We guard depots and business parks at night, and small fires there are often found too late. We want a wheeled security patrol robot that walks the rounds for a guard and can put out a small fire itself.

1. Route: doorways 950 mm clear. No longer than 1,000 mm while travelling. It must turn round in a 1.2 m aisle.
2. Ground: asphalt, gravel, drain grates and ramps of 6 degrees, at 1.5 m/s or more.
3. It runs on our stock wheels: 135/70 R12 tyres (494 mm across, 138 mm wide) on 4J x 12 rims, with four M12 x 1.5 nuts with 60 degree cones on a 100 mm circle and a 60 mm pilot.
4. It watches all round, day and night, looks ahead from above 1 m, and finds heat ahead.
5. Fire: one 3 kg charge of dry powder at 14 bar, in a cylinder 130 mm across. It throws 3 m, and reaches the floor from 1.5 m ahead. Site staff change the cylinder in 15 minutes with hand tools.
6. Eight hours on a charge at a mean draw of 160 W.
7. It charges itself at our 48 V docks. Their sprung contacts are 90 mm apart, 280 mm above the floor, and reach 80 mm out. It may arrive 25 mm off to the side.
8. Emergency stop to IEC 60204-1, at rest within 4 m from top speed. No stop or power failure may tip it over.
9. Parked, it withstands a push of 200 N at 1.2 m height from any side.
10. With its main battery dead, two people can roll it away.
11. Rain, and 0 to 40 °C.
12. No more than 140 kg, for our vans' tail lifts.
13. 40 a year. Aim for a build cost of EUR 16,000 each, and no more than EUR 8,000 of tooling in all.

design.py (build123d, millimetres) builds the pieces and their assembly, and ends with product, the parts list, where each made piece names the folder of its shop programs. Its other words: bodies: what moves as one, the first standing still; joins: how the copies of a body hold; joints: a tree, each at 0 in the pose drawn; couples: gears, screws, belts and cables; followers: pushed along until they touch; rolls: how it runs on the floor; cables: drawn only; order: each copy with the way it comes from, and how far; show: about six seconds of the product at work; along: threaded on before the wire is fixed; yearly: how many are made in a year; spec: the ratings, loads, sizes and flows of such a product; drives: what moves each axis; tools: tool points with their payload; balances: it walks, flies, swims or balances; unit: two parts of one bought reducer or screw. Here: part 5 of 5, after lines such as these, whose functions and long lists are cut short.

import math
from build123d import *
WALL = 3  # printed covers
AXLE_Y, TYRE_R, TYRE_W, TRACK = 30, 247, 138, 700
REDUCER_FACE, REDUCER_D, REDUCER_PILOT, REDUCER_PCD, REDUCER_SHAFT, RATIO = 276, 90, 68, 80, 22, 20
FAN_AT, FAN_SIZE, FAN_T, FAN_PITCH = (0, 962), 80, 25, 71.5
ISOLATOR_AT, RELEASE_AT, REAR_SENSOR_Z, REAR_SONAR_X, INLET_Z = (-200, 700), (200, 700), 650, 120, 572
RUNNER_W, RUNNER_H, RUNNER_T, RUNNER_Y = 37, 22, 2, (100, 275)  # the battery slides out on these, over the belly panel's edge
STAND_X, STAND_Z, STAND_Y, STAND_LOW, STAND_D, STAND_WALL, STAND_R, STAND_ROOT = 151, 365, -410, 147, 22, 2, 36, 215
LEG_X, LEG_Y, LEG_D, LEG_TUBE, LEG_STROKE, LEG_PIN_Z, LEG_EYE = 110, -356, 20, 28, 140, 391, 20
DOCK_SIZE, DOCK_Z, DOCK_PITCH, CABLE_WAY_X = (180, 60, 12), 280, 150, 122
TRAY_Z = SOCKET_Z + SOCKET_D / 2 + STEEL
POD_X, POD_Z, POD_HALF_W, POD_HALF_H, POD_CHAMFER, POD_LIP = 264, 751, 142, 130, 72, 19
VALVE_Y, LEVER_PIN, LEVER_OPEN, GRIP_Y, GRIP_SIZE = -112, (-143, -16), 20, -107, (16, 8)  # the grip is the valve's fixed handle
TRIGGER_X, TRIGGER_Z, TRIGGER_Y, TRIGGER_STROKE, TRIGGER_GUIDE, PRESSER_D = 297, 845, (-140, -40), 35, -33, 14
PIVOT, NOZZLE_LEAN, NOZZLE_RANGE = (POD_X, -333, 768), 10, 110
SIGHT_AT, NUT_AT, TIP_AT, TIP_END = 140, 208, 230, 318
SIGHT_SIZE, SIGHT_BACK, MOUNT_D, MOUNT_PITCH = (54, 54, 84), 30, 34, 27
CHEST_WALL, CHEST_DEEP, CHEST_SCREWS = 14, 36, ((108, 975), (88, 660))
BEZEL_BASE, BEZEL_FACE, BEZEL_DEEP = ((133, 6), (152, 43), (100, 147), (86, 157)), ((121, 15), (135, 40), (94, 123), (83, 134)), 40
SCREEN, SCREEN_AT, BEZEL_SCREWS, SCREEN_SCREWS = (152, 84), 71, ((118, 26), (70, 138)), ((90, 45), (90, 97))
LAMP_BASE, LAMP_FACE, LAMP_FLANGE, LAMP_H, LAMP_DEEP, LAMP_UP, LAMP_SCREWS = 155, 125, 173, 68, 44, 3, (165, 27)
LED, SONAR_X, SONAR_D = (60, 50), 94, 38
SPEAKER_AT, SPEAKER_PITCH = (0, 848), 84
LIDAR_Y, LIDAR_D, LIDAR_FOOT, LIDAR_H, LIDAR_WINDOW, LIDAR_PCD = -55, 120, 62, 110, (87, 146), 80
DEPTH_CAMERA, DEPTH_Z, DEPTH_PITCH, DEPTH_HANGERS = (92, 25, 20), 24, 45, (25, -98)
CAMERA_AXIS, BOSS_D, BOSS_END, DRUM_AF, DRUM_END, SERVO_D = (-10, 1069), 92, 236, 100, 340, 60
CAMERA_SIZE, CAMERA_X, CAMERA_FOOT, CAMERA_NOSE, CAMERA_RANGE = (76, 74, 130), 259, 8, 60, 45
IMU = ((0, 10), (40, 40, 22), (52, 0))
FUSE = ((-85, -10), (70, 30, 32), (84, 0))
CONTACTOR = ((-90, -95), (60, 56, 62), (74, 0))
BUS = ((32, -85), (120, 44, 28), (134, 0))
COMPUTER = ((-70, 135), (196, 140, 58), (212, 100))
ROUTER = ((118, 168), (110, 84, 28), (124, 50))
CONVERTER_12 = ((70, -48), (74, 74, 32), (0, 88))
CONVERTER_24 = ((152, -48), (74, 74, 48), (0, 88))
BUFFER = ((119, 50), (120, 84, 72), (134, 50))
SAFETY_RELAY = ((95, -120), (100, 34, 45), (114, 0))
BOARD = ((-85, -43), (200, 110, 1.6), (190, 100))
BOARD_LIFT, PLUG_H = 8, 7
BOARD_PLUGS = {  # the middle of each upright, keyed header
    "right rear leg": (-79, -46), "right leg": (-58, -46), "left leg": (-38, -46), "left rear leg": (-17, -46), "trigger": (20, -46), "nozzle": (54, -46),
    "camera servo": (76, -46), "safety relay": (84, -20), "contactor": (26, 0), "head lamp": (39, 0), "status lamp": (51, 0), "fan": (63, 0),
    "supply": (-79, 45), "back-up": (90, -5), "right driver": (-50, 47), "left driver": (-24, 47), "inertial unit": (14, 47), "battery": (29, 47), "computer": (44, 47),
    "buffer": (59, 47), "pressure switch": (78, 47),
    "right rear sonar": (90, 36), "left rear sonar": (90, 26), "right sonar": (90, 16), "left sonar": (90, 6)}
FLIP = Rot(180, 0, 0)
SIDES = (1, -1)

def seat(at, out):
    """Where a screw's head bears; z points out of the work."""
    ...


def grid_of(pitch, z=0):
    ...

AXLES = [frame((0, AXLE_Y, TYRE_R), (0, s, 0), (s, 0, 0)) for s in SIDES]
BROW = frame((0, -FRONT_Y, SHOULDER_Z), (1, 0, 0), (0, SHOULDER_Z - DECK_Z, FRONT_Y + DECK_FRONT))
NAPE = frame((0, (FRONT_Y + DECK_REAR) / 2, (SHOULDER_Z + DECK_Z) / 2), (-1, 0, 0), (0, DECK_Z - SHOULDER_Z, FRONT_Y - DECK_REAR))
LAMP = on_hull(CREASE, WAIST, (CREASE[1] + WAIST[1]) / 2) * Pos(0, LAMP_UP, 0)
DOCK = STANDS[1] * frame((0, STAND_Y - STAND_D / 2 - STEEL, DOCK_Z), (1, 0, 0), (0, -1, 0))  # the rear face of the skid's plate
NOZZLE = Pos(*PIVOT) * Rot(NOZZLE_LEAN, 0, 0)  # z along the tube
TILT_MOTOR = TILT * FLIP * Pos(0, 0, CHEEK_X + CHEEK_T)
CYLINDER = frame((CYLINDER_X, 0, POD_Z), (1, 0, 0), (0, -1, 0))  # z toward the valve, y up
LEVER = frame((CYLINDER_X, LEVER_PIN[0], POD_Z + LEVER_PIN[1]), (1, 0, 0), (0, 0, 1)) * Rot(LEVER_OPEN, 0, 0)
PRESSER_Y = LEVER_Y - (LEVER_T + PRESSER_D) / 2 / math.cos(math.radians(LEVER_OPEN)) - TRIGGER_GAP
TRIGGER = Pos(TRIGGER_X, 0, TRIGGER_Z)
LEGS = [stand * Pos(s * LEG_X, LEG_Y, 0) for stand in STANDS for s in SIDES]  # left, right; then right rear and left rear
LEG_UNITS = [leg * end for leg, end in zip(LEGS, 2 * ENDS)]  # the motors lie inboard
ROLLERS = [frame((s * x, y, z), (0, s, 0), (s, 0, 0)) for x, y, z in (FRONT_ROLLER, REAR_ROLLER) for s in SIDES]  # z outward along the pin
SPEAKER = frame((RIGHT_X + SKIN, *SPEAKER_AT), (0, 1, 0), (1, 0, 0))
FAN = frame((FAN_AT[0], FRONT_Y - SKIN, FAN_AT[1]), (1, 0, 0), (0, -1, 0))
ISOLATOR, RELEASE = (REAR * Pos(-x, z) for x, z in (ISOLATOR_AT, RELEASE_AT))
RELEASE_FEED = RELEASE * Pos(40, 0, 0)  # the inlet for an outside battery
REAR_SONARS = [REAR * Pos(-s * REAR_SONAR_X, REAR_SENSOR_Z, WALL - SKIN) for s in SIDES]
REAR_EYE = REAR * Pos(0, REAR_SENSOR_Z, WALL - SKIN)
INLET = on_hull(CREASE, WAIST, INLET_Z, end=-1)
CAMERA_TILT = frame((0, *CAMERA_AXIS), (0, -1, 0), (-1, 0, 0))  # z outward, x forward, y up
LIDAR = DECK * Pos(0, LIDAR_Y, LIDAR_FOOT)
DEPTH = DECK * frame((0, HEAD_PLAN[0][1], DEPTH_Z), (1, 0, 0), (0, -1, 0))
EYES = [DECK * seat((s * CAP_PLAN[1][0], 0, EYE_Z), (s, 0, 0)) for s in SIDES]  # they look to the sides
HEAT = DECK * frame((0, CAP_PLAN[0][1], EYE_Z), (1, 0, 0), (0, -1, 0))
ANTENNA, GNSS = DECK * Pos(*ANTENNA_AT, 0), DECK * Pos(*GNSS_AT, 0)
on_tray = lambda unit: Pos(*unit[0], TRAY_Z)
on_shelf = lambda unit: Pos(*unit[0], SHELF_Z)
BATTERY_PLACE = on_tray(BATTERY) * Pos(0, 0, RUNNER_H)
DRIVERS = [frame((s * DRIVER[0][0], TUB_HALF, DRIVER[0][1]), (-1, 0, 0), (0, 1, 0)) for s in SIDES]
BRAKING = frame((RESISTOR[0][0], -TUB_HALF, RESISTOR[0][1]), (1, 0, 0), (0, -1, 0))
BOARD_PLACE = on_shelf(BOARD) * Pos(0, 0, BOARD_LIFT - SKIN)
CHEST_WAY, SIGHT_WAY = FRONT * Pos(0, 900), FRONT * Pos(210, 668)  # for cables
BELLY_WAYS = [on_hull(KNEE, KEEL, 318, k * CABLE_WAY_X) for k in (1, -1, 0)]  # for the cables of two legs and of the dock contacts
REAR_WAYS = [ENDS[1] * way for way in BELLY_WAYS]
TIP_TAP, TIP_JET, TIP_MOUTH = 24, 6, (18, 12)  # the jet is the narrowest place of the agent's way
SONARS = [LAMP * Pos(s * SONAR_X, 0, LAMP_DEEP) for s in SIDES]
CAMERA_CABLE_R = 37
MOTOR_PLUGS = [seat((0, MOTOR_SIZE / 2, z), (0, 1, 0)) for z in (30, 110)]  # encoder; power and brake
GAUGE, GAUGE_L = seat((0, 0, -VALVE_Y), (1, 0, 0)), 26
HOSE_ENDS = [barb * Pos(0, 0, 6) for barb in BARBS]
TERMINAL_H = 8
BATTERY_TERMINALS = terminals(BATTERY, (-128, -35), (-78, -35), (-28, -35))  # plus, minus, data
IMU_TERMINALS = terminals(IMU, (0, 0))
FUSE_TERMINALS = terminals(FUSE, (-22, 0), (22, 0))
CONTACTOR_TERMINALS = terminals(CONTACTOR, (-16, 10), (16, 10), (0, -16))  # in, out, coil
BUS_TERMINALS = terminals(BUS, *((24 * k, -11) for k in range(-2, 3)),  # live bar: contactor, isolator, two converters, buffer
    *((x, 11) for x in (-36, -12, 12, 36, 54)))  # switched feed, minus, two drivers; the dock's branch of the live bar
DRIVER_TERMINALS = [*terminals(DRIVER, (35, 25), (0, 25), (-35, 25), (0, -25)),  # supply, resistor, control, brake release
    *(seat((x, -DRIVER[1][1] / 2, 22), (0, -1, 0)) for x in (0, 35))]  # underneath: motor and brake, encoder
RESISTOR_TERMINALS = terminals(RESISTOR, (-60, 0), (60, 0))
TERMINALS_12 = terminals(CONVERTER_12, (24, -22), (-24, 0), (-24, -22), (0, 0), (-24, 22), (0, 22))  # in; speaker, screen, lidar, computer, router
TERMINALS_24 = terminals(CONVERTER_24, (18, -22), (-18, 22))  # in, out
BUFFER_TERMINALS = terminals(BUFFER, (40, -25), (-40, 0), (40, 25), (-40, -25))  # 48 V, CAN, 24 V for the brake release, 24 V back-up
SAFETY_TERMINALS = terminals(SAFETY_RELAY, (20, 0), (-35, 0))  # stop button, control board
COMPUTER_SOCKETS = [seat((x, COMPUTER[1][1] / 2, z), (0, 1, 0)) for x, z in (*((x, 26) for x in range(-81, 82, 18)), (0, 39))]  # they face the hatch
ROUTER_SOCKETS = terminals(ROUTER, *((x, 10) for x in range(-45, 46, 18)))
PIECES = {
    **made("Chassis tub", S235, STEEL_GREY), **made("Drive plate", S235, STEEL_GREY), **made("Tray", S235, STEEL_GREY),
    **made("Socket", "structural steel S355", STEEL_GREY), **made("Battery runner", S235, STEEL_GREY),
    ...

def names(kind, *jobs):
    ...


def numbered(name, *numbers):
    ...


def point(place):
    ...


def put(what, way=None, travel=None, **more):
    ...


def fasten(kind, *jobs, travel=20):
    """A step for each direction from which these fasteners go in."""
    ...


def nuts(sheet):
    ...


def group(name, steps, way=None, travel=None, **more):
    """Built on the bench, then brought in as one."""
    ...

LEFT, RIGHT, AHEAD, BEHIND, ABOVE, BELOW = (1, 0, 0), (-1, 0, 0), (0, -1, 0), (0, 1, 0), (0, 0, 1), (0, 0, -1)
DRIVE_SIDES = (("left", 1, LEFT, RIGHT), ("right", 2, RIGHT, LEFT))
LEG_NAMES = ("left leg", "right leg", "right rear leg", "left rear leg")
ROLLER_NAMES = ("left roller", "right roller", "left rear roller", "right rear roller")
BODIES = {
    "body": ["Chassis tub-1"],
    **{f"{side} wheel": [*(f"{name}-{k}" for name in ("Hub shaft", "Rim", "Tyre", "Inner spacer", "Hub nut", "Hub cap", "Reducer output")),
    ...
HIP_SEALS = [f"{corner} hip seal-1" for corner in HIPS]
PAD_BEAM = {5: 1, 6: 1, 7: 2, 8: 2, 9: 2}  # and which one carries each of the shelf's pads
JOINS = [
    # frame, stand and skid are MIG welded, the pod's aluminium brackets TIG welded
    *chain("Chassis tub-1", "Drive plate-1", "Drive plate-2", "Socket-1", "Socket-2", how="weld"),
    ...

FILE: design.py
def drive_steps(side, k, out, inward):  # the spline is packed with grease
    bearing = lambda n: put([f"Wheel bearing inner ring-{n}", f"Wheel bearing outer ring-{n}"], inward, 120)
    return [
        *group(f"{side} drive", [
            put(f"Wheel sleeve-{k}"), bearing(2 * k), put([f"Inner spacer-{k}", f"Outer spacer-{k}"], inward, 110), bearing(2 * k - 1),
            put(f"Circlip-{k}", inward, 80), put(f"Lip seal-{k}", out, 20),
            *group(f"{side} hub", [put(f"Hub shaft-{k}"), put(names("Wheel stud", side), inward, 40)], out, 90), put(f"Hub nut-{k}", inward, 80),
            put([f"Reducer housing-{k}", f"Reducer input-{k}", f"Reducer output-{k}"], inward, 110), *fasten("Reducer screw", f"{side} reducer", travel=110),
            put([f"Wheel motor-{k}", f"Wheel motor rotor-{k}"], inward, 50), *fasten("Motor screw", f"{side} motor", travel=30),
            *fasten("Collar screw", f"{side} collar", travel=60)], out, 260),
        *fasten("Flange screw", f"{side} sleeve")]


def flank_steps(side, k, out, _):
    sheet = f"{side.title()} hull side-1"
    return [*group(f"{side} hull side", [put(sheet), *nuts(sheet)], out, 180), *fasten("Panel screw", f"{side} hull"),
            put(f"{side.title()} fender-1", out, 20), *fasten("Panel screw", f"{side} fender tab"),
            put(names("Panel screw", f"{side} fender"), path=[[12 * out[0], 0, 0], [0, 0, -130], [220 * out[0], 0, 0]])]


def leg_steps(job, *legs):
    way = [[0, 0, -40], [0, 120 if job == "stand" else -120, 0]]  # from the open side, over the roller's arms, and up through the plate
    steps = [step for k in legs for step in (put([f"Leg actuator-{k}", f"Leg rod-{k}"], path=way), put(f"Leg guide-{k}", BELOW, 220), put(f"Leg foot-{k}", BELOW, 20))]
    return [*steps, *fasten("Leg pin", job, travel=45), *fasten("Leg nut", job), *fasten("Mount screw", job)]


def roller_steps(job, *rollers):
    return [*(put([f"Roller-{k}", f"Roller hub-{k}"], BELOW, 60) for k in rollers), *fasten("Roller pin", job, travel=55), *fasten("Roller nut", job, travel=13)]


def bracket_steps(k):
    return group(f"bracket {k}", [put(f"Pod bracket-{k}"), put(numbered("Bracket rib", 3 * k - 2, 3 * k - 1, 3 * k), (1, 0, 1), 30)], ABOVE, 20)


FRAME_STEPS = [  # the clinch nuts go into tub, tray and runners before these are welded
    put("Chassis tub-1"), *nuts("Chassis tub-1"), put("Drive plate-1", LEFT, 30), put("Drive plate-2", RIGHT, 30), put(numbered("Socket", 1, 2), ABOVE, 40),
    *group("tray", [put("Tray-1"), *nuts("Tray-1")], ABOVE, 30),
    *(step for k in (1, 2) for step in group(f"runner {k}", [put(f"Battery runner-{k}"), *nuts(f"Battery runner-{k}")], ABOVE, 30)),
    put(numbered("Lower post", 1, 2, 3, 4), ABOVE, 80), put(numbered("Beam", 1, 2), ABOVE, 30), put(numbered("Beam cap", *PAD_BEAM), ABOVE, 20),
    put(numbered("Upper post", 1, 2, 3, 4), ABOVE, 30), put(numbered("Beam", 3, 4), ABOVE, 30),
    put(numbered("Beam cap", 1, 2, 3, 4), RIGHT, 20), put("Pod plate-1", LEFT, 20), put(numbered("Lid carrier", 1, 2), ABOVE, 30)]
POWER_STEPS = [
    put("Tray trim-1", in_place="opened"), *(put(trim, BEHIND, 10, in_place="opened") for trim in numbered("Tub trim", 1, 2)),
    put(["Inertial unit-1", "Main fuse-1", "Contactor-1", "Distribution block-1"], ABOVE, 80), *fasten("Unit screw", "tray", travel=80),
    put(numbered("Servo driver", 1, 2), BEHIND, 150), put("Braking resistor-1", AHEAD, 150), *fasten("Unit screw", "tub"),
    put("Battery-1", BEHIND, 260), *fasten("Battery screw", "battery")]
POD_STEPS = [
    *group("left wall", [put("Left wall-1"), *nuts("Left wall-1"), put("Grommet-3", LEFT, 10)], LEFT, 40), *fasten("Panel screw", "left wall"),
    *group("trigger", [put(["Trigger actuator-1", "Trigger rod-1"]), put("Trigger presser-1", LEFT, 20), *fasten("Presser screw", "presser", travel=60)], LEFT, 80),
    put("Valve fork-1", LEFT, 80), *fasten("Mount screw", "trigger", "fork"),
    *group("extinguisher", [
        put(["Extinguisher-1", "Valve lever-1"]), put("Hose barb-2", BELOW, 20),
        put("Cylinder clamp-1", BEHIND, 260), put("Cylinder clamp-2", BEHIND, 100)], LEFT, 120),
    *fasten("Clamp screw", "clamps"), *fasten("Thumb screw", "fork", travel=15)]
SHELF_STEPS = [
    *group("shelf", [
        put("Shelf-1"), *nuts("Shelf-1"), put(names("Standoff", "Shelf-1"), BELOW, 12), put("Shelf trim-1", in_place="opened"),
        put(["Computer-1", "Router-1", "Buffer module-1", "Safety relay-1", "Converter 12 V-1", "Converter 24 V-1"], ABOVE, 20), *fasten("Unit screw", "shelf units", travel=80),
        put("Control board-1", ABOVE, 20), *fasten("Board screw", "board")], path=[[0, 0, 24], [0, 430, 0]]),
    put(names("Panel screw", "shelf front"), path=[[0, 0, 40], [0, -100, 0]]), put(names("Panel screw", "shelf rear"), path=[[0, 0, 100], [0, 200, 0]])]
BELLY_STEPS = [
    *group("front belly", [put("Belly panel-1"), put([*numbered("Grommet", 4, 5), "Blind grommet-1"], BELLY_WAYS[0], 10)], path=[[0, -200, -20]]),
    *group("rear belly", [put("Belly panel-2"), put(numbered("Grommet", 6, 7, 8), REAR_WAYS[0], 10)], path=[[0, 200, -20]]),
    *fasten("Panel screw", "front belly", "rear belly")]
STAND_STEPS = [
    *group("stand", [
        put("Stand frame-1"), put(numbered("Tube core", 1, 2), BEHIND, 50), put("Bumper-1", LEFT, 20), put("Bumper-2", RIGHT, 20),
        put("Stand shelf-1", BEHIND, 40), put(numbered("Front arm", 1, 2, 3, 4), BEHIND, 50), put("Stand plate-1", path=[[0, -40, 40]]),
        put(numbered("Leg lug", 1, 2), ABOVE, 20), put(numbered("Tube plug", 1, 2), BEHIND, 20), *roller_steps("stand", 1, 2), *leg_steps("stand", 1, 2)], AHEAD, 150),
    *group("skid", [
        put("Skid-1"), put(numbered("Tube core", 3, 4), AHEAD, 50), put("Stand shelf-2", AHEAD, 40), put("Skid plate-1", path=[[0, 40, 40]]),
        put(numbered("Leg lug", 3, 4), ABOVE, 20), put(numbered("Rear arm", 1, 2, 3, 4), BEHIND, 20), put("Dock contacts-1", DOCK, 20), *fasten("Long panel screw", "dock"),
        *roller_steps("skid", 3, 4), *leg_steps("skid", 3, 4)], BEHIND, 150),
    *fasten("Socket screw", "stand", "skid", travel=35)]
FRONT_STEPS = group("front", [
    put("Front panel-1"), *nuts("Front panel-1"), put(numbered("Grommet", 1, 2), AHEAD, 10),
    *group("chest", [put("Chest panel-1"), put("Light guide-1", AHEAD, 10), put("Status lamp-1", BEHIND, 40)], AHEAD, 20), *fasten("Tapping screw", "chest"),
    *group("lamp", [put("Lamp housing-1"), put(["Head lamp-1", *numbered("Ultrasonic sensor", 1, 2)], LAMP * FLIP, 50), *fasten("Tapping screw", "lamp")], LAMP, 20),
    *fasten("Cover screw", "lamp housing")], path=[[0, -30, 15], [0, -100, 0]])
REAR_STEPS = group("rear", [
    put("Rear panel-1"), *nuts("Rear panel-1"), put(["Fan-1", "Isolator-1", "Wide camera-3", *numbered("Ultrasonic sensor", 3, 4)], AHEAD, 50),
    put("Air filter-1", INLET * FLIP, 20), put("Vent hood-1", BEHIND, 10), *fasten("Hood screw", "fan", travel=40), *fasten("Hood nut", "fan"),
    put(["Brake release-1", "Release inlet-1"], BEHIND, 60), *fasten("Panel nut", "isolator", "brake release", "release inlet", travel=50)], path=[[0, 8, 8], [0, 100, 0]])
SIGHT_STEPS = [put("Sight mount-1"), put("Sight camera-1", NOZZLE * seat((0, 0, 0), BEHIND), 20), *fasten("Sight screw", "sight", travel=55)]

NOZZLE_STEPS = group("nozzle", [  # the threads that the agent passes are set in anaerobic sealant
    put("Nozzle hub-1"), put(["Tilt bearing inner ring-1", "Tilt bearing outer ring-1"], LEFT, 30),
    put(["Tilt bearing inner ring-2", "Tilt bearing outer ring-2"], RIGHT, 15), put("Swivel seal-1", LEFT, 15),
    *group("outboard cheek", [put("Outboard cheek-1"), put("Wave washer-1", RIGHT, 15)], LEFT, 30), put("Tie bar-1", RIGHT, 20),
    *group("inboard cheek", [put("Inboard cheek-1"), *fasten("Small screw", "cheek")], RIGHT, 15), *fasten("Tie screw", "tie", travel=25),
    put("Nozzle base-1", BEHIND, 20), *fasten("Cheek screw", "cheeks"),
    put(["Tilt motor-1", "Tilt motor shaft-1"], RIGHT, 40), *fasten("Gearmotor screw", "tilt motor", travel=50), *fasten("Set screw", "hub", travel=30),
    put("Swivel-1", LEFT, 25), *fasten("Swivel screw", "swivel", travel=40),
    put("Nozzle tube-1", NOZZLE, 40), *group("sight", SIGHT_STEPS, NOZZLE, 130), *fasten("Mount set screw", "sight"),
    put("Nozzle nut-1", NOZZLE, 50), put("Nozzle tip-1", NOZZLE, 30), put("Blow-off cap-1", NOZZLE, 20),
    *group("pod front", [put("Pod front-1"), *nuts("Pod front-1"), put("Hose grommet-1", AHEAD, 10)], BEHIND, 20),
    *fasten("Long panel screw", "pod front", travel=120), put("Hose barb-1", BELOW, 20)], AHEAD, 70)
SHELL_STEPS = group("pod", [
    put("Pod shell-1"), *nuts("Pod shell-1"), *bracket_steps(1), *bracket_steps(2), *fasten("Panel screw", "bracket feet"),
    put("Pod cover-1", BEHIND, 20), *fasten("Panel screw", "pod cover")], LEFT, 180)
DEPTH_STEPS = [put(["Depth camera-1", "Depth camera glass-1"]), put("Camera bracket-1", BEHIND, 10), *fasten("Board screw", "depth camera")]
HEAD_STEPS = group("head", [
    put("Head base-1"),
    put("Lidar seal-1", ABOVE, 40), put(["Lidar-1", "Lidar window-1"], ABOVE, 40), *fasten("Fitting screw", "lidar"),
    *group("depth camera", DEPTH_STEPS, path=[[0, 5, 0], [0, 0, -50]]), *fasten("Tapping screw", "hanger"), put("Depth camera seal-1", in_place="poured"),
    *group("cap", [  # its cameras come in from below, through the opening for the lidar
        put("Head cap-1"), *(put(f"Wide camera-{k}", path=[[-76 * s, 0, 0], [0, LIDAR_Y, 0], [0, 0, -150]]) for k, s in enumerate(SIDES, 1)),
        put("Heat camera-1", path=[[0, 75, 0], [0, 0, -150]])], ABOVE, 100),
    *fasten("Tapping screw", "neck")], ABOVE, 20)
SHOULDER_STEPS = group("shoulder", [
    put("Shoulder cover-1"), *nuts("Shoulder cover-1"), *(put(seal, in_place="poured") for seal in HIP_SEALS),
    *fasten("Cover screw", "deck"), *HEAD_STEPS, *fasten("Tapping screw", "head"),
    *group("screen", [put("Screen bezel-1"), *group("sealed screen", [put("Screen-1"), put("Screen gasket-1", BROW, 10)], BROW * FLIP, 50),
        *fasten("Tapping screw", "screen")], BROW, 20), *fasten("Tapping screw", "bezel"),
    put([*numbered("Handle", 1, 2), "Antenna-1", "Satellite antenna-1"], ABOVE, 20), *fasten("Fitting screw", "handles"), *fasten("Antenna nut", "antennas"),
    put("Stop button-1", NAPE, 60), *fasten("Panel nut", "stop button", travel=50),
    *group("camera boss", [put("Camera boss-1"), put(["Camera servo-1", "Camera servo flange-1"], RIGHT, 20), *fasten("Fitting screw", "servo", travel=40)], RIGHT, 30),
    *fasten("Tapping screw", "boss"),
    *group("camera drum", [put("Camera drum-1"), put(["Side camera-1", "Side camera face-1"], ABOVE, 20), *fasten("Fitting screw", "camera")], RIGHT, 110),
    *fasten("Fitting screw", "drum")], ABOVE, 120)

ORDER = [  # what is changed in service comes last: wheels, pod shell (extinguisher), hatch (the shelf's units), shoulder cover, rear panel (battery, drivers)
    *FRAME_STEPS, *(step for drive in DRIVE_SIDES for step in drive_steps(*drive)), *POWER_STEPS,
    *(step for drive in DRIVE_SIDES for step in flank_steps(*drive)), *POD_STEPS, *SHELF_STEPS,
    *group("right wall", [put("Right wall-1"), *nuts("Right wall-1"), put("Speaker-1", LEFT, 20), *fasten("Fitting screw", "speaker")], RIGHT, 120),
    put("Side panel-1", RIGHT, 20), *fasten("Long panel screw", "side panel", travel=35), *fasten("Panel screw", "side panel", travel=35),
    *BELLY_STEPS, *STAND_STEPS, *FRONT_STEPS, *fasten("Panel screw", "front"),
    *NOZZLE_STEPS, *fasten("Long panel screw", "nozzle base", travel=120), put("Hose-1", in_place="threaded"), put(numbered("Hose clip", 1, 2), along="Hose-1"),
    *(put(f"Nozzle cover-{k}", path=[[0, -40, 0], [s * 25, 0, 0], [0, -100, 0]]) for k, s in enumerate(SIDES, 1)), *fasten("Cover screw", "outboard cover", "inboard cover"),
    *REAR_STEPS, *fasten("Panel screw", "rear"), put("Shoulder seal-1", ABOVE, 120), *SHOULDER_STEPS, *fasten("Cover screw", "lid"),
    *group("hatch", [put("Hatch-1"), put("Hatch gasket-1", AHEAD, 10)], BEHIND, 20), *fasten("Panel screw", "hatch"),
    *SHELL_STEPS, *fasten("Long panel screw", "bracket backs"), *fasten("Panel screw", "pod front"),
    *(step for side, k, out, _ in DRIVE_SIDES for step in (put([f"Rim-{k}", f"Tyre-{k}"], out, 150), *fasten("Wheel nut", side, travel=30), put(f"Hub cap-{k}", out, 20))),
]

# ================================================================ cables
# Cables of 7 mm between battery, fuse, isolator, contactor and block are single cores; every other one holds all the leads of its unit.
# They are tied to the posts and to the shelf's lip; the ties are not drawn
# Rails
#   48 V   live: battery (40 Ah; 60 A, and 120 A for 10 s) -> slow fuse -> isolator -> distribution block -> both converters; 10 mm2.
#          The dock's lead (2 x 2.5 mm2) is a branch of this bar with a 20 A fuse of its own, and is dead with the isolator off.
#          The buffer module hangs on this bar. When battery, fuse or isolator opens, it carries the bar (45 A) for 15 s and says so over CAN:
#          the robot goes on balancing, stops, and lowers its legs (3.1 s); then the buffer shuts off all but the key's outlet.
#   48 V   switched: block -> contactor -> block -> both servo drivers; 4 mm2. Each gives its motor 20 A, and 60 A for 2 s, and draws 40 A at most
#          (20 A on the buffer): 92 A with the converters. Each driver has a half of the braking resistor.
#   24 V   motors: converter (25 A) -> control board (20 A fuse) -> legs, trigger, nozzle, camera servo, lamps, fan and sensors.
#          With all four legs at their limit (14.4 A) and all else on, that is 18 A, and 19.6 A with the control rail.
#   24 V   control (1.6 A): from the converter and from the buffer's 10 A outlet, through a fuse and a diode each -> controller, inertial unit,
#          safety relay, the drivers' logic and the brakes. The robot goes on balancing when either source fails.
#   24 V   landing (4.8 A): the buffer's 10 A outlet -> 7 A fuse -> safety relay -> legs and trigger, in a stop and when the motors' rail is lost.
#   24 V   key: the buffer's unswitched outlet (2 A), or an outside battery at the inlet, through a diode each -> brake release -> both drivers.
#   12 V   converter (10 A) -> computer, router, lidar, screen and speaker: 7 A. 5 V comes from the computer's USB ports; 3.3 V stays on the control board.
# Motors, brakes and encoders
#   wheel motors and their brakes: their servo driver's motor cable (3 x 2.5 mm2 and a pair); encoders: its encoder cable.
#   Each driver's control cable brings CAN, 24 V for its logic and its brake, and the safety relay's four lines.
#   four leg actuators (2.5 A, limit 3.6) with Hall sensors and end contacts and the trigger actuator (0.8 A, limit 1), on plugs of 5 A; tilt motor (1 A, limit 1.5)
#   with its encoder: an H-bridge of the control board and one cable each. Each sensor has 24 V through a resettable fuse of its own.
#   camera servo with its encoder, inertial unit, the monitors of battery and buffer, and computer: CAN from the control board.
# Stop button: both channels go to the safety relay (stop category 1 of IEC 60204-1). The robot balances until it stands on its legs.
#   At once: nozzle and camera servo lose their 24 V; the trigger is driven back; the legs are limited to 130 N. The balance loop keeps the wheels, leans
#            the body back and brakes: 2.5 s and 3.2 m from 2 m/s. The drivers only watch the speed: 2.2 m/s at most, and 0.4 m/s from 3.5 s on.
#   After 2.5 s: a timer on the control board, with no firmware in its way, drives all four legs down (3.1 s).
#   The legs' four end contacts close just before the feet land, and stay closed to the end of the stroke.
#   0.6 s after the last has closed: the drivers' torque is off, the contactor drops, the brakes shut, and legs and trigger lose their 24 V.
#            If a leg is held up, the wheels are cut after 7 s, and the legs go on pushing.
#   A driver that faults, or sees too much speed, shuts the brakes while the robot moves: the body tips onto its rollers, and rolls out on them.
# A dead robot: a 5 mm key winds the legs up, the key switch opens the brakes, and it rolls on its tyres and front rollers; or it is hoisted by its lid carriers.
# Switched outputs of the control board: contactor's coil, head lamp, status lamp, fan. Inputs: four ultrasonic sensors, the extinguisher's contact gauge.
# Computer: lidar, depth camera, three wide cameras, the head's thermal camera, screen, the speaker's signal, router. Router: both antennas; side camera and sight on its powered ports.
def to(x=None, y=None, z=None):
    """A move of a cable's way."""
    return lambda point: Vector(*(old if new is None else new for old, new in zip(point, (x, y, z))))


def through(grommet, inside=60):
    """The moves that lead straight out through a grommet."""
    return [to(*(grommet * Pos(0, 0, z)).position) for z in (-inside, 25)]


def cable(d, start, end, lead, *moves, finish="black rubber", carried=None):
    """Runs lead out of one plug, through the moves, and straight into the other; corners are rounded.
    carried: the moving body that holds its start, and how many of its points go with it."""
    corners = [start.position, (start * Pos(0, 0, lead)).position]
    for move in moves:
        corners.append(move(corners[-1]))
    corners += [(end * Pos(0, 0, (end.inverse() * Pos(corners[-1])).position.Z)).position, end.position]
    corners = [b for a, b in zip([None] + corners, corners) if a is None or (b - a).length > 0.5]
    ways = [(b - a).normalized() for a, b in zip(corners, corners[1:])]
    points = [(corners[0], ways[0])]
    for corner, before, after in zip(corners[1:], ways, ways[1:]):
        back = BEND_RADIUS * d * math.tan(math.radians(before.get_angle(after) / 2))
        points += [(corner - before * back, before), (corner + after * back, after)] if back > 0.5 else []
    points.append((corners[-1], ways[-1]))
    body, count = carried or ("body", 0)
    listed = [[body if k < count else "body", [round(v, 2) for v in at], [round(v, 4) for v in way]] for k, (at, way) in enumerate(points)]
    return {"d": d, "finish": finish, "through": listed}


def plugs(place, seats, height=TERMINAL_H):
    return [place * s * Pos(0, 0, height) for s in seats]


BEND_RADIUS, LIVE = 3.2, "red rubber"  # in diameters
BATTERY_PLUS, BATTERY_MINUS, BATTERY_DATA = plugs(BATTERY_PLACE, BATTERY_TERMINALS)
FUSE_IN, FUSE_OUT = plugs(on_tray(FUSE), FUSE_TERMINALS)
ISOLATOR_IN, ISOLATOR_OUT = plugs(ISOLATOR, [at * FLIP for at in grid_of((26, 0), -40)])
CONTACTOR_IN, CONTACTOR_OUT, CONTACTOR_COIL = plugs(on_tray(CONTACTOR), CONTACTOR_TERMINALS)
BUS_FEED, BUS_PLUS, BUS_12, BUS_24, BUS_BUFFER, BUS_SWITCHED, BUS_MINUS, BUS_RIGHT, BUS_LEFT, BUS_DOCK = plugs(on_tray(BUS), BUS_TERMINALS)
LEFT_DRIVER, RIGHT_DRIVER = (dict(zip(("supply", "resistor", "control", "release", "motor", "encoder"), plugs(place, DRIVER_TERMINALS))) for place in DRIVERS)
(LEFT_ENCODER, LEFT_MOTOR), (RIGHT_ENCODER, RIGHT_MOTOR) = (plugs(axle, MOTOR_PLUGS, 12) for axle in AXLES)
RIGHT_RESISTOR, LEFT_RESISTOR = plugs(BRAKING, RESISTOR_TERMINALS)
OUTLET_12 = dict(zip(("in", "speaker", "screen", "lidar", "computer", "router"), plugs(on_shelf(CONVERTER_12), TERMINALS_12)))
IN_24, OUT_24 = plugs(on_shelf(CONVERTER_24), TERMINALS_24)
BUFFER_48, BUFFER_CAN, BUFFER_24, BUFFER_BACK_UP = plugs(on_shelf(BUFFER), BUFFER_TERMINALS)
SAFETY_BUTTON, SAFETY_BOARD = plugs(on_shelf(SAFETY_RELAY), SAFETY_TERMINALS)
COMPUTER_PORT = dict(zip(("speaker", "right eye", "screen", "depth camera", "lidar", "left eye", "rear eye", "CAN", "supply", "router", "heat"),
    plugs(on_shelf(COMPUTER), COMPUTER_SOCKETS)))
ROUTER_PORT = dict(zip(("computer", "supply", "side camera", "antenna", "satellite", "sight"), plugs(on_shelf(ROUTER), ROUTER_SOCKETS)))
PLUG = {name: BOARD_PLACE * Pos(*at, BOARD[1][2] + PLUG_H) for name, at in BOARD_PLUGS.items()}
LEG_LEADS = [unit * seat((20, 0, 343), (1, 0, 0)) for unit in LEG_UNITS]
RISER_Y, UNDER_TRAY, BEHIND_DRIVERS = -180, STAND_Z + 7, 228  # the harness climbs in front of the shelf, and reaches the drivers under the tray
UNDER_BATTERY, BEHIND_COMPUTER = TRAY_Z + RUNNER_H / 2, 236
back_of = lambda place, depth: place * Pos(0, 0, -depth) * FLIP


def to_computer(d, start, port, lead, *moves, z):
    """Passes over the computer at height z, and comes down behind it."""
    end = COMPUTER_PORT[port].position
    return cable(d, start, COMPUTER_PORT[port], lead, *moves, to(x=end.X, y=BEHIND_COMPUTER, z=z), to(z=end.Z))


def to_leg(name, way, lead, *moves):
    leg = LEG_LEADS[LEG_NAMES.index(name)]
    return cable(5, PLUG[name], leg, lead, *moves, *through(way), to(x=math.copysign(STAND_X + 2, leg.position.X), y=leg.position.Y), to(z=leg.position.Z))


CABLES = [
    # 48 V
    cable(7, BATTERY_PLUS, FUSE_IN, 24, finish=LIVE),
    cable(7, ISOLATOR_IN, FUSE_OUT, 24, to(x=-165, y=140, z=730), to(y=60), to(z=600), to(x=-63, y=-10, z=520), finish=LIVE),
    cable(7, ISOLATOR_OUT, BUS_PLUS, 24, to(x=-184, y=135), to(y=-50), to(x=-40, y=-60), finish=LIVE),
    cable(7, BATTERY_MINUS, BUS_MINUS, 24),
    cable(7, BUS_FEED, CONTACTOR_IN, 95, finish=LIVE),
    cable(7, CONTACTOR_OUT, BUS_SWITCHED, 26, finish=LIVE),
    cable(8, BUS_DOCK, back_of(DOCK, 0), 32, to(x=128, y=-35), to(y=38), to(x=70, y=62, z=UNDER_BATTERY + 16), to(x=20, y=90, z=UNDER_BATTERY), to(x=0, y=140), to(y=250),
        *through(REAR_WAYS[2], 40), to(y=345, z=DOCK_Z)),
    cable(6, BUS_12, OUTLET_12["in"], 40, to(y=RISER_Y), to(z=700), to(x=94, z=760), to(z=856)),
    cable(6, BUS_24, IN_24, 55, to(x=170, y=RISER_Y), to(z=856)),
    cable(8, BUS_BUFFER, BUFFER_48, 30, to(x=150, y=RISER_Y - 10), to(z=884)),
    # wheel drives
    cable(8, BUS_LEFT, LEFT_DRIVER["supply"], 28, to(x=75, y=-15), to(z=UNDER_TRAY), to(x=37, y=110), to(y=BEHIND_DRIVERS), to(z=317)),
    cable(8, BUS_RIGHT, RIGHT_DRIVER["supply"], 45, to(x=95, y=-30), to(z=UNDER_TRAY - 10), to(x=-107, y=-30), to(y=40, z=UNDER_TRAY), to(y=BEHIND_DRIVERS), to(z=317)),
    *(cable(11, driver["motor"], motor, 36, to(y=101), to(z=335)) for driver, motor in ((LEFT_DRIVER, LEFT_MOTOR), (RIGHT_DRIVER, RIGHT_MOTOR))),
    *(cable(5, driver["encoder"], encoder, 36, to(y=85), to(z=317)) for driver, encoder in ((LEFT_DRIVER, LEFT_ENCODER), (RIGHT_DRIVER, RIGHT_ENCODER))),
    cable(5, LEFT_RESISTOR, LEFT_DRIVER["resistor"], 20, to(z=UNDER_TRAY), to(x=LEFT_RESISTOR.position.X - 30, y=-100), to(y=-45), to(y=20, z=UNDER_TRAY - 14),
        to(x=72, y=90), to(y=130, z=UNDER_TRAY), to(y=BEHIND_DRIVERS), to(z=317)),
    cable(5, RIGHT_RESISTOR, RIGHT_DRIVER["resistor"], 20, to(z=UNDER_TRAY), to(x=-72, y=BEHIND_DRIVERS), to(z=317)),
    # stop button and brake release
    cable(5, back_of(NAPE, 48), SAFETY_BUTTON, 30, to(x=115, y=-70, z=970), to(z=890), to(y=-120, z=860)),
    cable(7, PLUG["safety relay"], SAFETY_BOARD, 64),
    cable(4, BUFFER_24, RELEASE * seat((0, 10, -30), (0, 1, 0)), 16, to(x=180, y=230), to(z=790), to(x=200, z=750)),
    cable(4, RELEASE * seat((0, -10, -40), (0, -1, 0)), LEFT_DRIVER["release"], 40, to(y=185, z=600), to(x=204, z=560), to(z=300), to(y=208, z=267), to(x=72)),
    cable(4, RELEASE * seat((0, -10, -25), (0, -1, 0)), RIGHT_DRIVER["release"], 50, to(y=195, z=585), to(x=212, z=545), to(z=300), to(y=220, z=267), to(x=-72)),
    cable(4, back_of(RELEASE_FEED, 27), RELEASE * seat((10, 0, -44), (1, 0, 0)), 17),
    # 24 V and 12 V
    cable(8, OUT_24, PLUG["supply"], 36),
    cable(6, BUFFER_BACK_UP, PLUG["back-up"], 22),
    to_computer(4, OUTLET_12["computer"], "supply", 32, to(x=35, y=60), z=846.5),
    cable(4, OUTLET_12["router"], ROUTER_PORT["supply"], 40, to(x=95, y=10)),
    cable(3, OUTLET_12["speaker"], SPEAKER * Pos(0, 14, 44), 62, to(x=-170, y=-20), to(x=-220, y=0, z=SPEAKER_AT[1] + 14)),
    cable(4, OUTLET_12["lidar"], back_of(LIDAR * Pos(8, 0), 0), 200, to(x=8, y=LIDAR_Y, z=1100)),
    cable(3, OUTLET_12["screen"], back_of(BROW * Pos(20, SCREEN_AT), 16 - BEZEL_DEEP), 150, to(x=35, y=-100, z=1000), to(*(BROW * Pos(20, SCREEN_AT, -50)).position)),
    # control board
    to_leg("left leg", BELLY_WAYS[0], 22, to(y=RISER_Y - 10), to(z=430), to(x=CABLE_WAY_X, y=-234)),
    to_leg("right leg", BELLY_WAYS[1], 22, to(y=RISER_Y - 20), to(z=410), to(x=-CABLE_WAY_X, y=-234)),
    to_leg("left rear leg", REAR_WAYS[1], 22, to(y=RISER_Y + 10), to(z=440), to(x=143), to(z=UNDER_BATTERY), to(y=100), to(x=CABLE_WAY_X, y=170), to(y=234)),
    to_leg("right rear leg", REAR_WAYS[0], 22, to(y=RISER_Y + 10), to(z=UNDER_BATTERY), to(x=-143, y=-100), to(y=100), to(x=-CABLE_WAY_X, y=170), to(y=234)),
    cable(5, PLUG["nozzle"], TILT_MOTOR * seat((110, 8, 18), (1, 0, 0)), 32, to(y=RISER_Y + 20), to(x=202), to(z=760)),
    cable(4, PLUG["trigger"], TRIGGER * seat((-27, TRIGGER_Y[1] + 15, -10), (0, 1, 0)), 110, to(x=-30, y=-100), to(x=160), to(x=205, y=-55), to(y=20), to(z=837.5), to(x=270), to(y=-8, z=835)),
    cable(3, PLUG["pressure switch"], CYLINDER * GAUGE * Pos(0, 0, GAUGE_L), 43.5, to(x=40, y=-2), to(x=200), to(x=212, y=20), to(x=290), to(x=310, y=-10), to(x=365, y=-30),
        to(y=VALVE_Y), to(z=POD_Z)),
    cable(3, PLUG["contactor"], CONTACTOR_COIL, 20, to(x=-80, y=-80), to(y=RISER_Y + 20), to(z=540)),
    cable(4, PLUG["head lamp"], back_of(LAMP, 22 - LAMP_DEEP), 22, to(y=-120), to(x=-20, y=RISER_Y - 20), to(x=0, z=660)),
    cable(3, PLUG["status lamp"], back_of(CHEST_WAY, WALL + 4 - CHEST_DEEP), 120, to(x=0, y=-160, z=900)),
    cable(3, PLUG["fan"], FAN * seat((0, -FAN_SIZE / 2, 12), (0, -1, 0)), 118, to(x=-10, y=60)),
    cable(3, PLUG["left sonar"], back_of(SONARS[0], 24), 18, to(x=22, y=-70), to(y=RISER_Y - 30), to(x=SONAR_X, z=660)),
    cable(3, PLUG["right sonar"], back_of(SONARS[1], 24), 12, to(x=28, y=-45), to(y=-100), to(x=-10, y=RISER_Y - 35), to(x=-SONAR_X, z=660)),
    cable(3, PLUG["left rear sonar"], back_of(REAR_SONARS[0], 24), 24, to(x=20, y=10), to(x=0, y=44), to(z=732), to(x=REAR_SONAR_X, y=227), to(z=REAR_SENSOR_Z)),
    cable(3, PLUG["right rear sonar"], back_of(REAR_SONARS[1], 24), 14, to(x=-10, y=44), to(z=737), to(x=-REAR_SONAR_X, y=227), to(z=REAR_SENSOR_Z)),
    cable(4, PLUG["inertial unit"], plugs(on_tray(IMU), IMU_TERMINALS)[0], 26, to(y=34), to(z=750), to(x=-40, y=0, z=680)),
    cable(6, PLUG["left driver"], LEFT_DRIVER["control"], 26, to(x=-95, y=44), to(z=690), to(x=105, y=12), to(z=UNDER_TRAY), to(x=98, y=65), to(x=107, y=BEHIND_DRIVERS),
        to(z=317)),
    cable(6, PLUG["right driver"], RIGHT_DRIVER["control"], 26, to(y=44), to(z=660), to(x=66, y=10), to(z=UNDER_TRAY + 1), to(x=-37, y=70), to(y=BEHIND_DRIVERS), to(z=317)),
    cable(4, PLUG["battery"], BATTERY_DATA, 26, to(y=34), to(z=728)),
    cable(4, PLUG["buffer"], BUFFER_CAN, 90),
    to_computer(3, PLUG["computer"], "CAN", 52, z=841),
    cable(4, back_of(CAMERA_TILT * Pos(0, 18), -BOSS_END), PLUG["camera servo"], 70, to(x=-40, y=-70, z=960), to(x=-9, y=-89, z=880)),
    # computer and router
    to_computer(6, back_of(LIDAR * Pos(-5, 0), 0), "lidar", 200, to(x=-79, y=35, z=890), z=890),
    to_computer(4, back_of(DEPTH, DEPTH_CAMERA[1]), "depth camera", 27, to(z=1000), to(x=-97, y=20, z=885), z=885),
    to_computer(3, back_of(EYES[0], 22), "left eye", 14, to(x=8.5, y=32), to(z=1000), to(x=-61, y=54, z=900), z=900),
    to_computer(3, back_of(EYES[1], 22), "right eye", 14, to(x=-8.5, y=32), to(z=1060), to(x=-133, y=44, z=890), z=890),
    to_computer(3, back_of(HEAT, 22), "heat", 30, to(x=8.5, y=26), to(z=1030), to(x=-70, y=60, z=910), z=910),
    to_computer(5, back_of(BROW * Pos(-10, SCREEN_AT), 16 - BEZEL_DEEP), "screen", 70, to(x=-115, y=38, z=895), z=895),
    to_computer(3, SPEAKER * Pos(0, -10, 44), "speaker", 30, to(x=-151, y=60), z=838),
    cable(3, back_of(REAR_EYE, 22), COMPUTER_PORT["rear eye"], 10, to(x=-43, z=740), to(z=800.5)),
    to_computer(4, ROUTER_PORT["computer"], "router", 20, z=830.5),
    cable(3, back_of(ANTENNA, 11), ROUTER_PORT["antenna"], 150),
    cable(3, back_of(GNSS, 11), ROUTER_PORT["satellite"], 110),
    # the side camera's lead makes a loop inside its drum; the sight's hangs in a loop under the hub
    cable(3, CAMERA_TILT * seat((0, DRUM_AF / 2, CAMERA_X), (0, -1, 0)), ROUTER_PORT["side camera"], 11, to(x=-310), to(y=-44, z=1089), to(x=-280),
          to(x=-250, y=CAMERA_AXIS[0], z=CAMERA_AXIS[1] + CAMERA_CABLE_R), to(x=-150), to(x=109, y=178, z=990), carried=("side camera", 3)),
    cable(3, back_of(NOZZLE * Pos(0, SIGHT_BACK + 15, NUT_AT), SIGHT_SIZE[2]), ROUTER_PORT["sight"], 128, to(x=276, y=-306, z=735), to(y=-335, z=732), to(z=652),
          to(x=245, y=-292), to(x=210, z=668), to(y=-200), to(x=185, z=700), to(z=910), carried=("nozzle", 1)),
]
AXLE_LINE = {"at": [0, AXLE_Y, TYRE_R], "axis": [1, 0, 0]}
product = {
    "name": "Two-wheeled fire and security patrol robot",
    "yearly": 40,
    "pieces": PIECES,
    "bodies": BODIES,
    "joins": JOINS,
    "joints": [
        *({"name": f"{side} {part}", "type": "hinge", "on": "body", "moves": f"{side} {part}", **AXLE_LINE} for part in ("wheel", "rotor") for side, *_ in DRIVE_SIDES),
        *({"name": leg, "type": "slide", "on": "body", "moves": leg, "at": point(at * Pos(0, 0, STAND_LOW)), "axis": [0, 0, 1], "range": [0, LEG_STROKE]}
          for leg, at in zip(LEG_NAMES, LEGS)),
        *({"name": roller, "type": "hinge", "on": "body", "moves": roller, "at": point(at), "axis": [1, 0, 0]} for roller, at in zip(ROLLER_NAMES, ROLLERS)),
        {"name": "nozzle tilt", "type": "hinge", "on": "body", "moves": "nozzle", "at": list(PIVOT), "axis": [1, 0, 0], "range": [0, NOZZLE_RANGE]},
        {"name": "trigger", "type": "slide", "on": "body", "moves": "trigger", "at": [TRIGGER_X, PRESSER_Y, TRIGGER_Z], "axis": [0, 1, 0], "range": [0, TRIGGER_STROKE]},
        {"name": "valve lever", "type": "hinge", "on": "body", "moves": "valve lever", "at": list(LEVER.position), "axis": [1, 0, 0], "range": [-18, 0]},
        {"name": "camera tilt", "type": "hinge", "on": "body", "moves": "side camera", "at": [-CAMERA_X, *CAMERA_AXIS], "axis": [1, 0, 0],
            "range": [-CAMERA_RANGE, CAMERA_RANGE]},
    ],
    "couples": [{"follows": f"{side} rotor", "drive": f"{side} wheel", "ratio": RATIO, "between": [f"Reducer input-{k}", f"Reducer output-{k}"], "unit": True}
                for side, k, *_ in DRIVE_SIDES],
    "followers": [{"joint": "valve lever", "between": ["Valve lever-1", "Trigger presser-1"], "toward": 1}],  # the valve's own spring returns the lever
    "drives": [
        # 2.39 N m rated and 7.1 peak at the motor, through 20:1 at 92%; the controller holds the speed to 2 m/s
        *({"joint": f"{side} wheel", "by": [f"Wheel motor-{k}", f"Wheel motor rotor-{k}"], "rated": 44, "peak": 130, "speed": 464, "brake": True}
          for side, k, *_ in DRIVE_SIDES),
        # the peaks of legs, nozzle and trigger are set by the current limits of their bridges
        *({"joint": leg, "by": [f"Leg actuator-{k}", f"Leg rod-{k}"], "rated": 500, "peak": 700, "speed": 45} for k, leg in enumerate(LEG_NAMES, 1)),
        {"joint": "nozzle tilt", "by": ["Tilt motor-1", "Tilt motor shaft-1"], "rated": 7, "peak": 10, "speed": 30},
        {"joint": "trigger", "by": ["Trigger actuator-1", "Trigger rod-1"], "rated": 400, "peak": 500, "speed": 15},
        {"joint": "camera tilt", "by": ["Camera servo-1", "Camera servo flange-1"], "rated": 2, "peak": 4, "speed": 30},
    ],
    "tools": [{"on": "Nozzle tip-1", "at": point(NOZZLE * Pos(0, 0, TIP_END)), "payload_kg": 0}],  # the extinguisher is the load; the recoil passes through the pivot
    "rolls": {"along": [0, -1, 0], "wheels": [["left wheel", "Tyre-1"], ["right wheel", "Tyre-2"]]},
    "balances": True,  # it parks and fires on its four legs with the brakes shut, square to the floor
    "cables": CABLES,
    "order": ORDER,
    "show": [
        {"move": dict.fromkeys(LEG_NAMES, LEG_STROKE), "seconds": 1.2},
        {"move": {"roll": 700, "camera tilt": 30}, "seconds": 1.6},
        {"move": {**dict.fromkeys(LEG_NAMES, 0), "nozzle tilt": 95, "camera tilt": 15}, "seconds": 1.6},
        {"move": {"trigger": TRIGGER_STROKE, "nozzle tilt": 105}, "seconds": 0.8},
        {"move": {"nozzle tilt": 80}, "seconds": 0.6},
        {"move": {"trigger": 0, "nozzle tilt": 0, "camera tilt": 0}, "seconds": 1.2},
    ],
    "spec": {
        "grams": 115000,
        "size": [899, 838, 1412], "volts": 48, "watts": 160, "run_hours": 8,  # the mean on patrol
        "mates": [["Hub shaft-1", "PCD 100"], ["Hub shaft-2", "PCD 100"]],
        "work": [{"drive": "trigger", "by": "motor", "out": "valve lever", "travel": 14, "newtons": 20000, "rated": 400}],
        "loads": [{"joint": "left wheel", "newton_metres": 130}, *({"on": foot, "newtons": 500, "way": list(ABOVE)} for foot in numbered("Leg foot", 1, 3)),
                  {"on": "Stand plate-1", "newtons": 500, "way": list(BEHIND)}, {"in": "Nozzle tube-1", "bar": 14}],
        "flows": [{"of": "nitrogen", "bar": 14, "in": point(HOSE_ENDS[1]), "out": point(NOZZLE * Pos(0, 0, TIP_END - TIP_MOUTH[1] - 3)), "bore": 5.5}],  # it carries the powder, and blows the cap off
    },
}
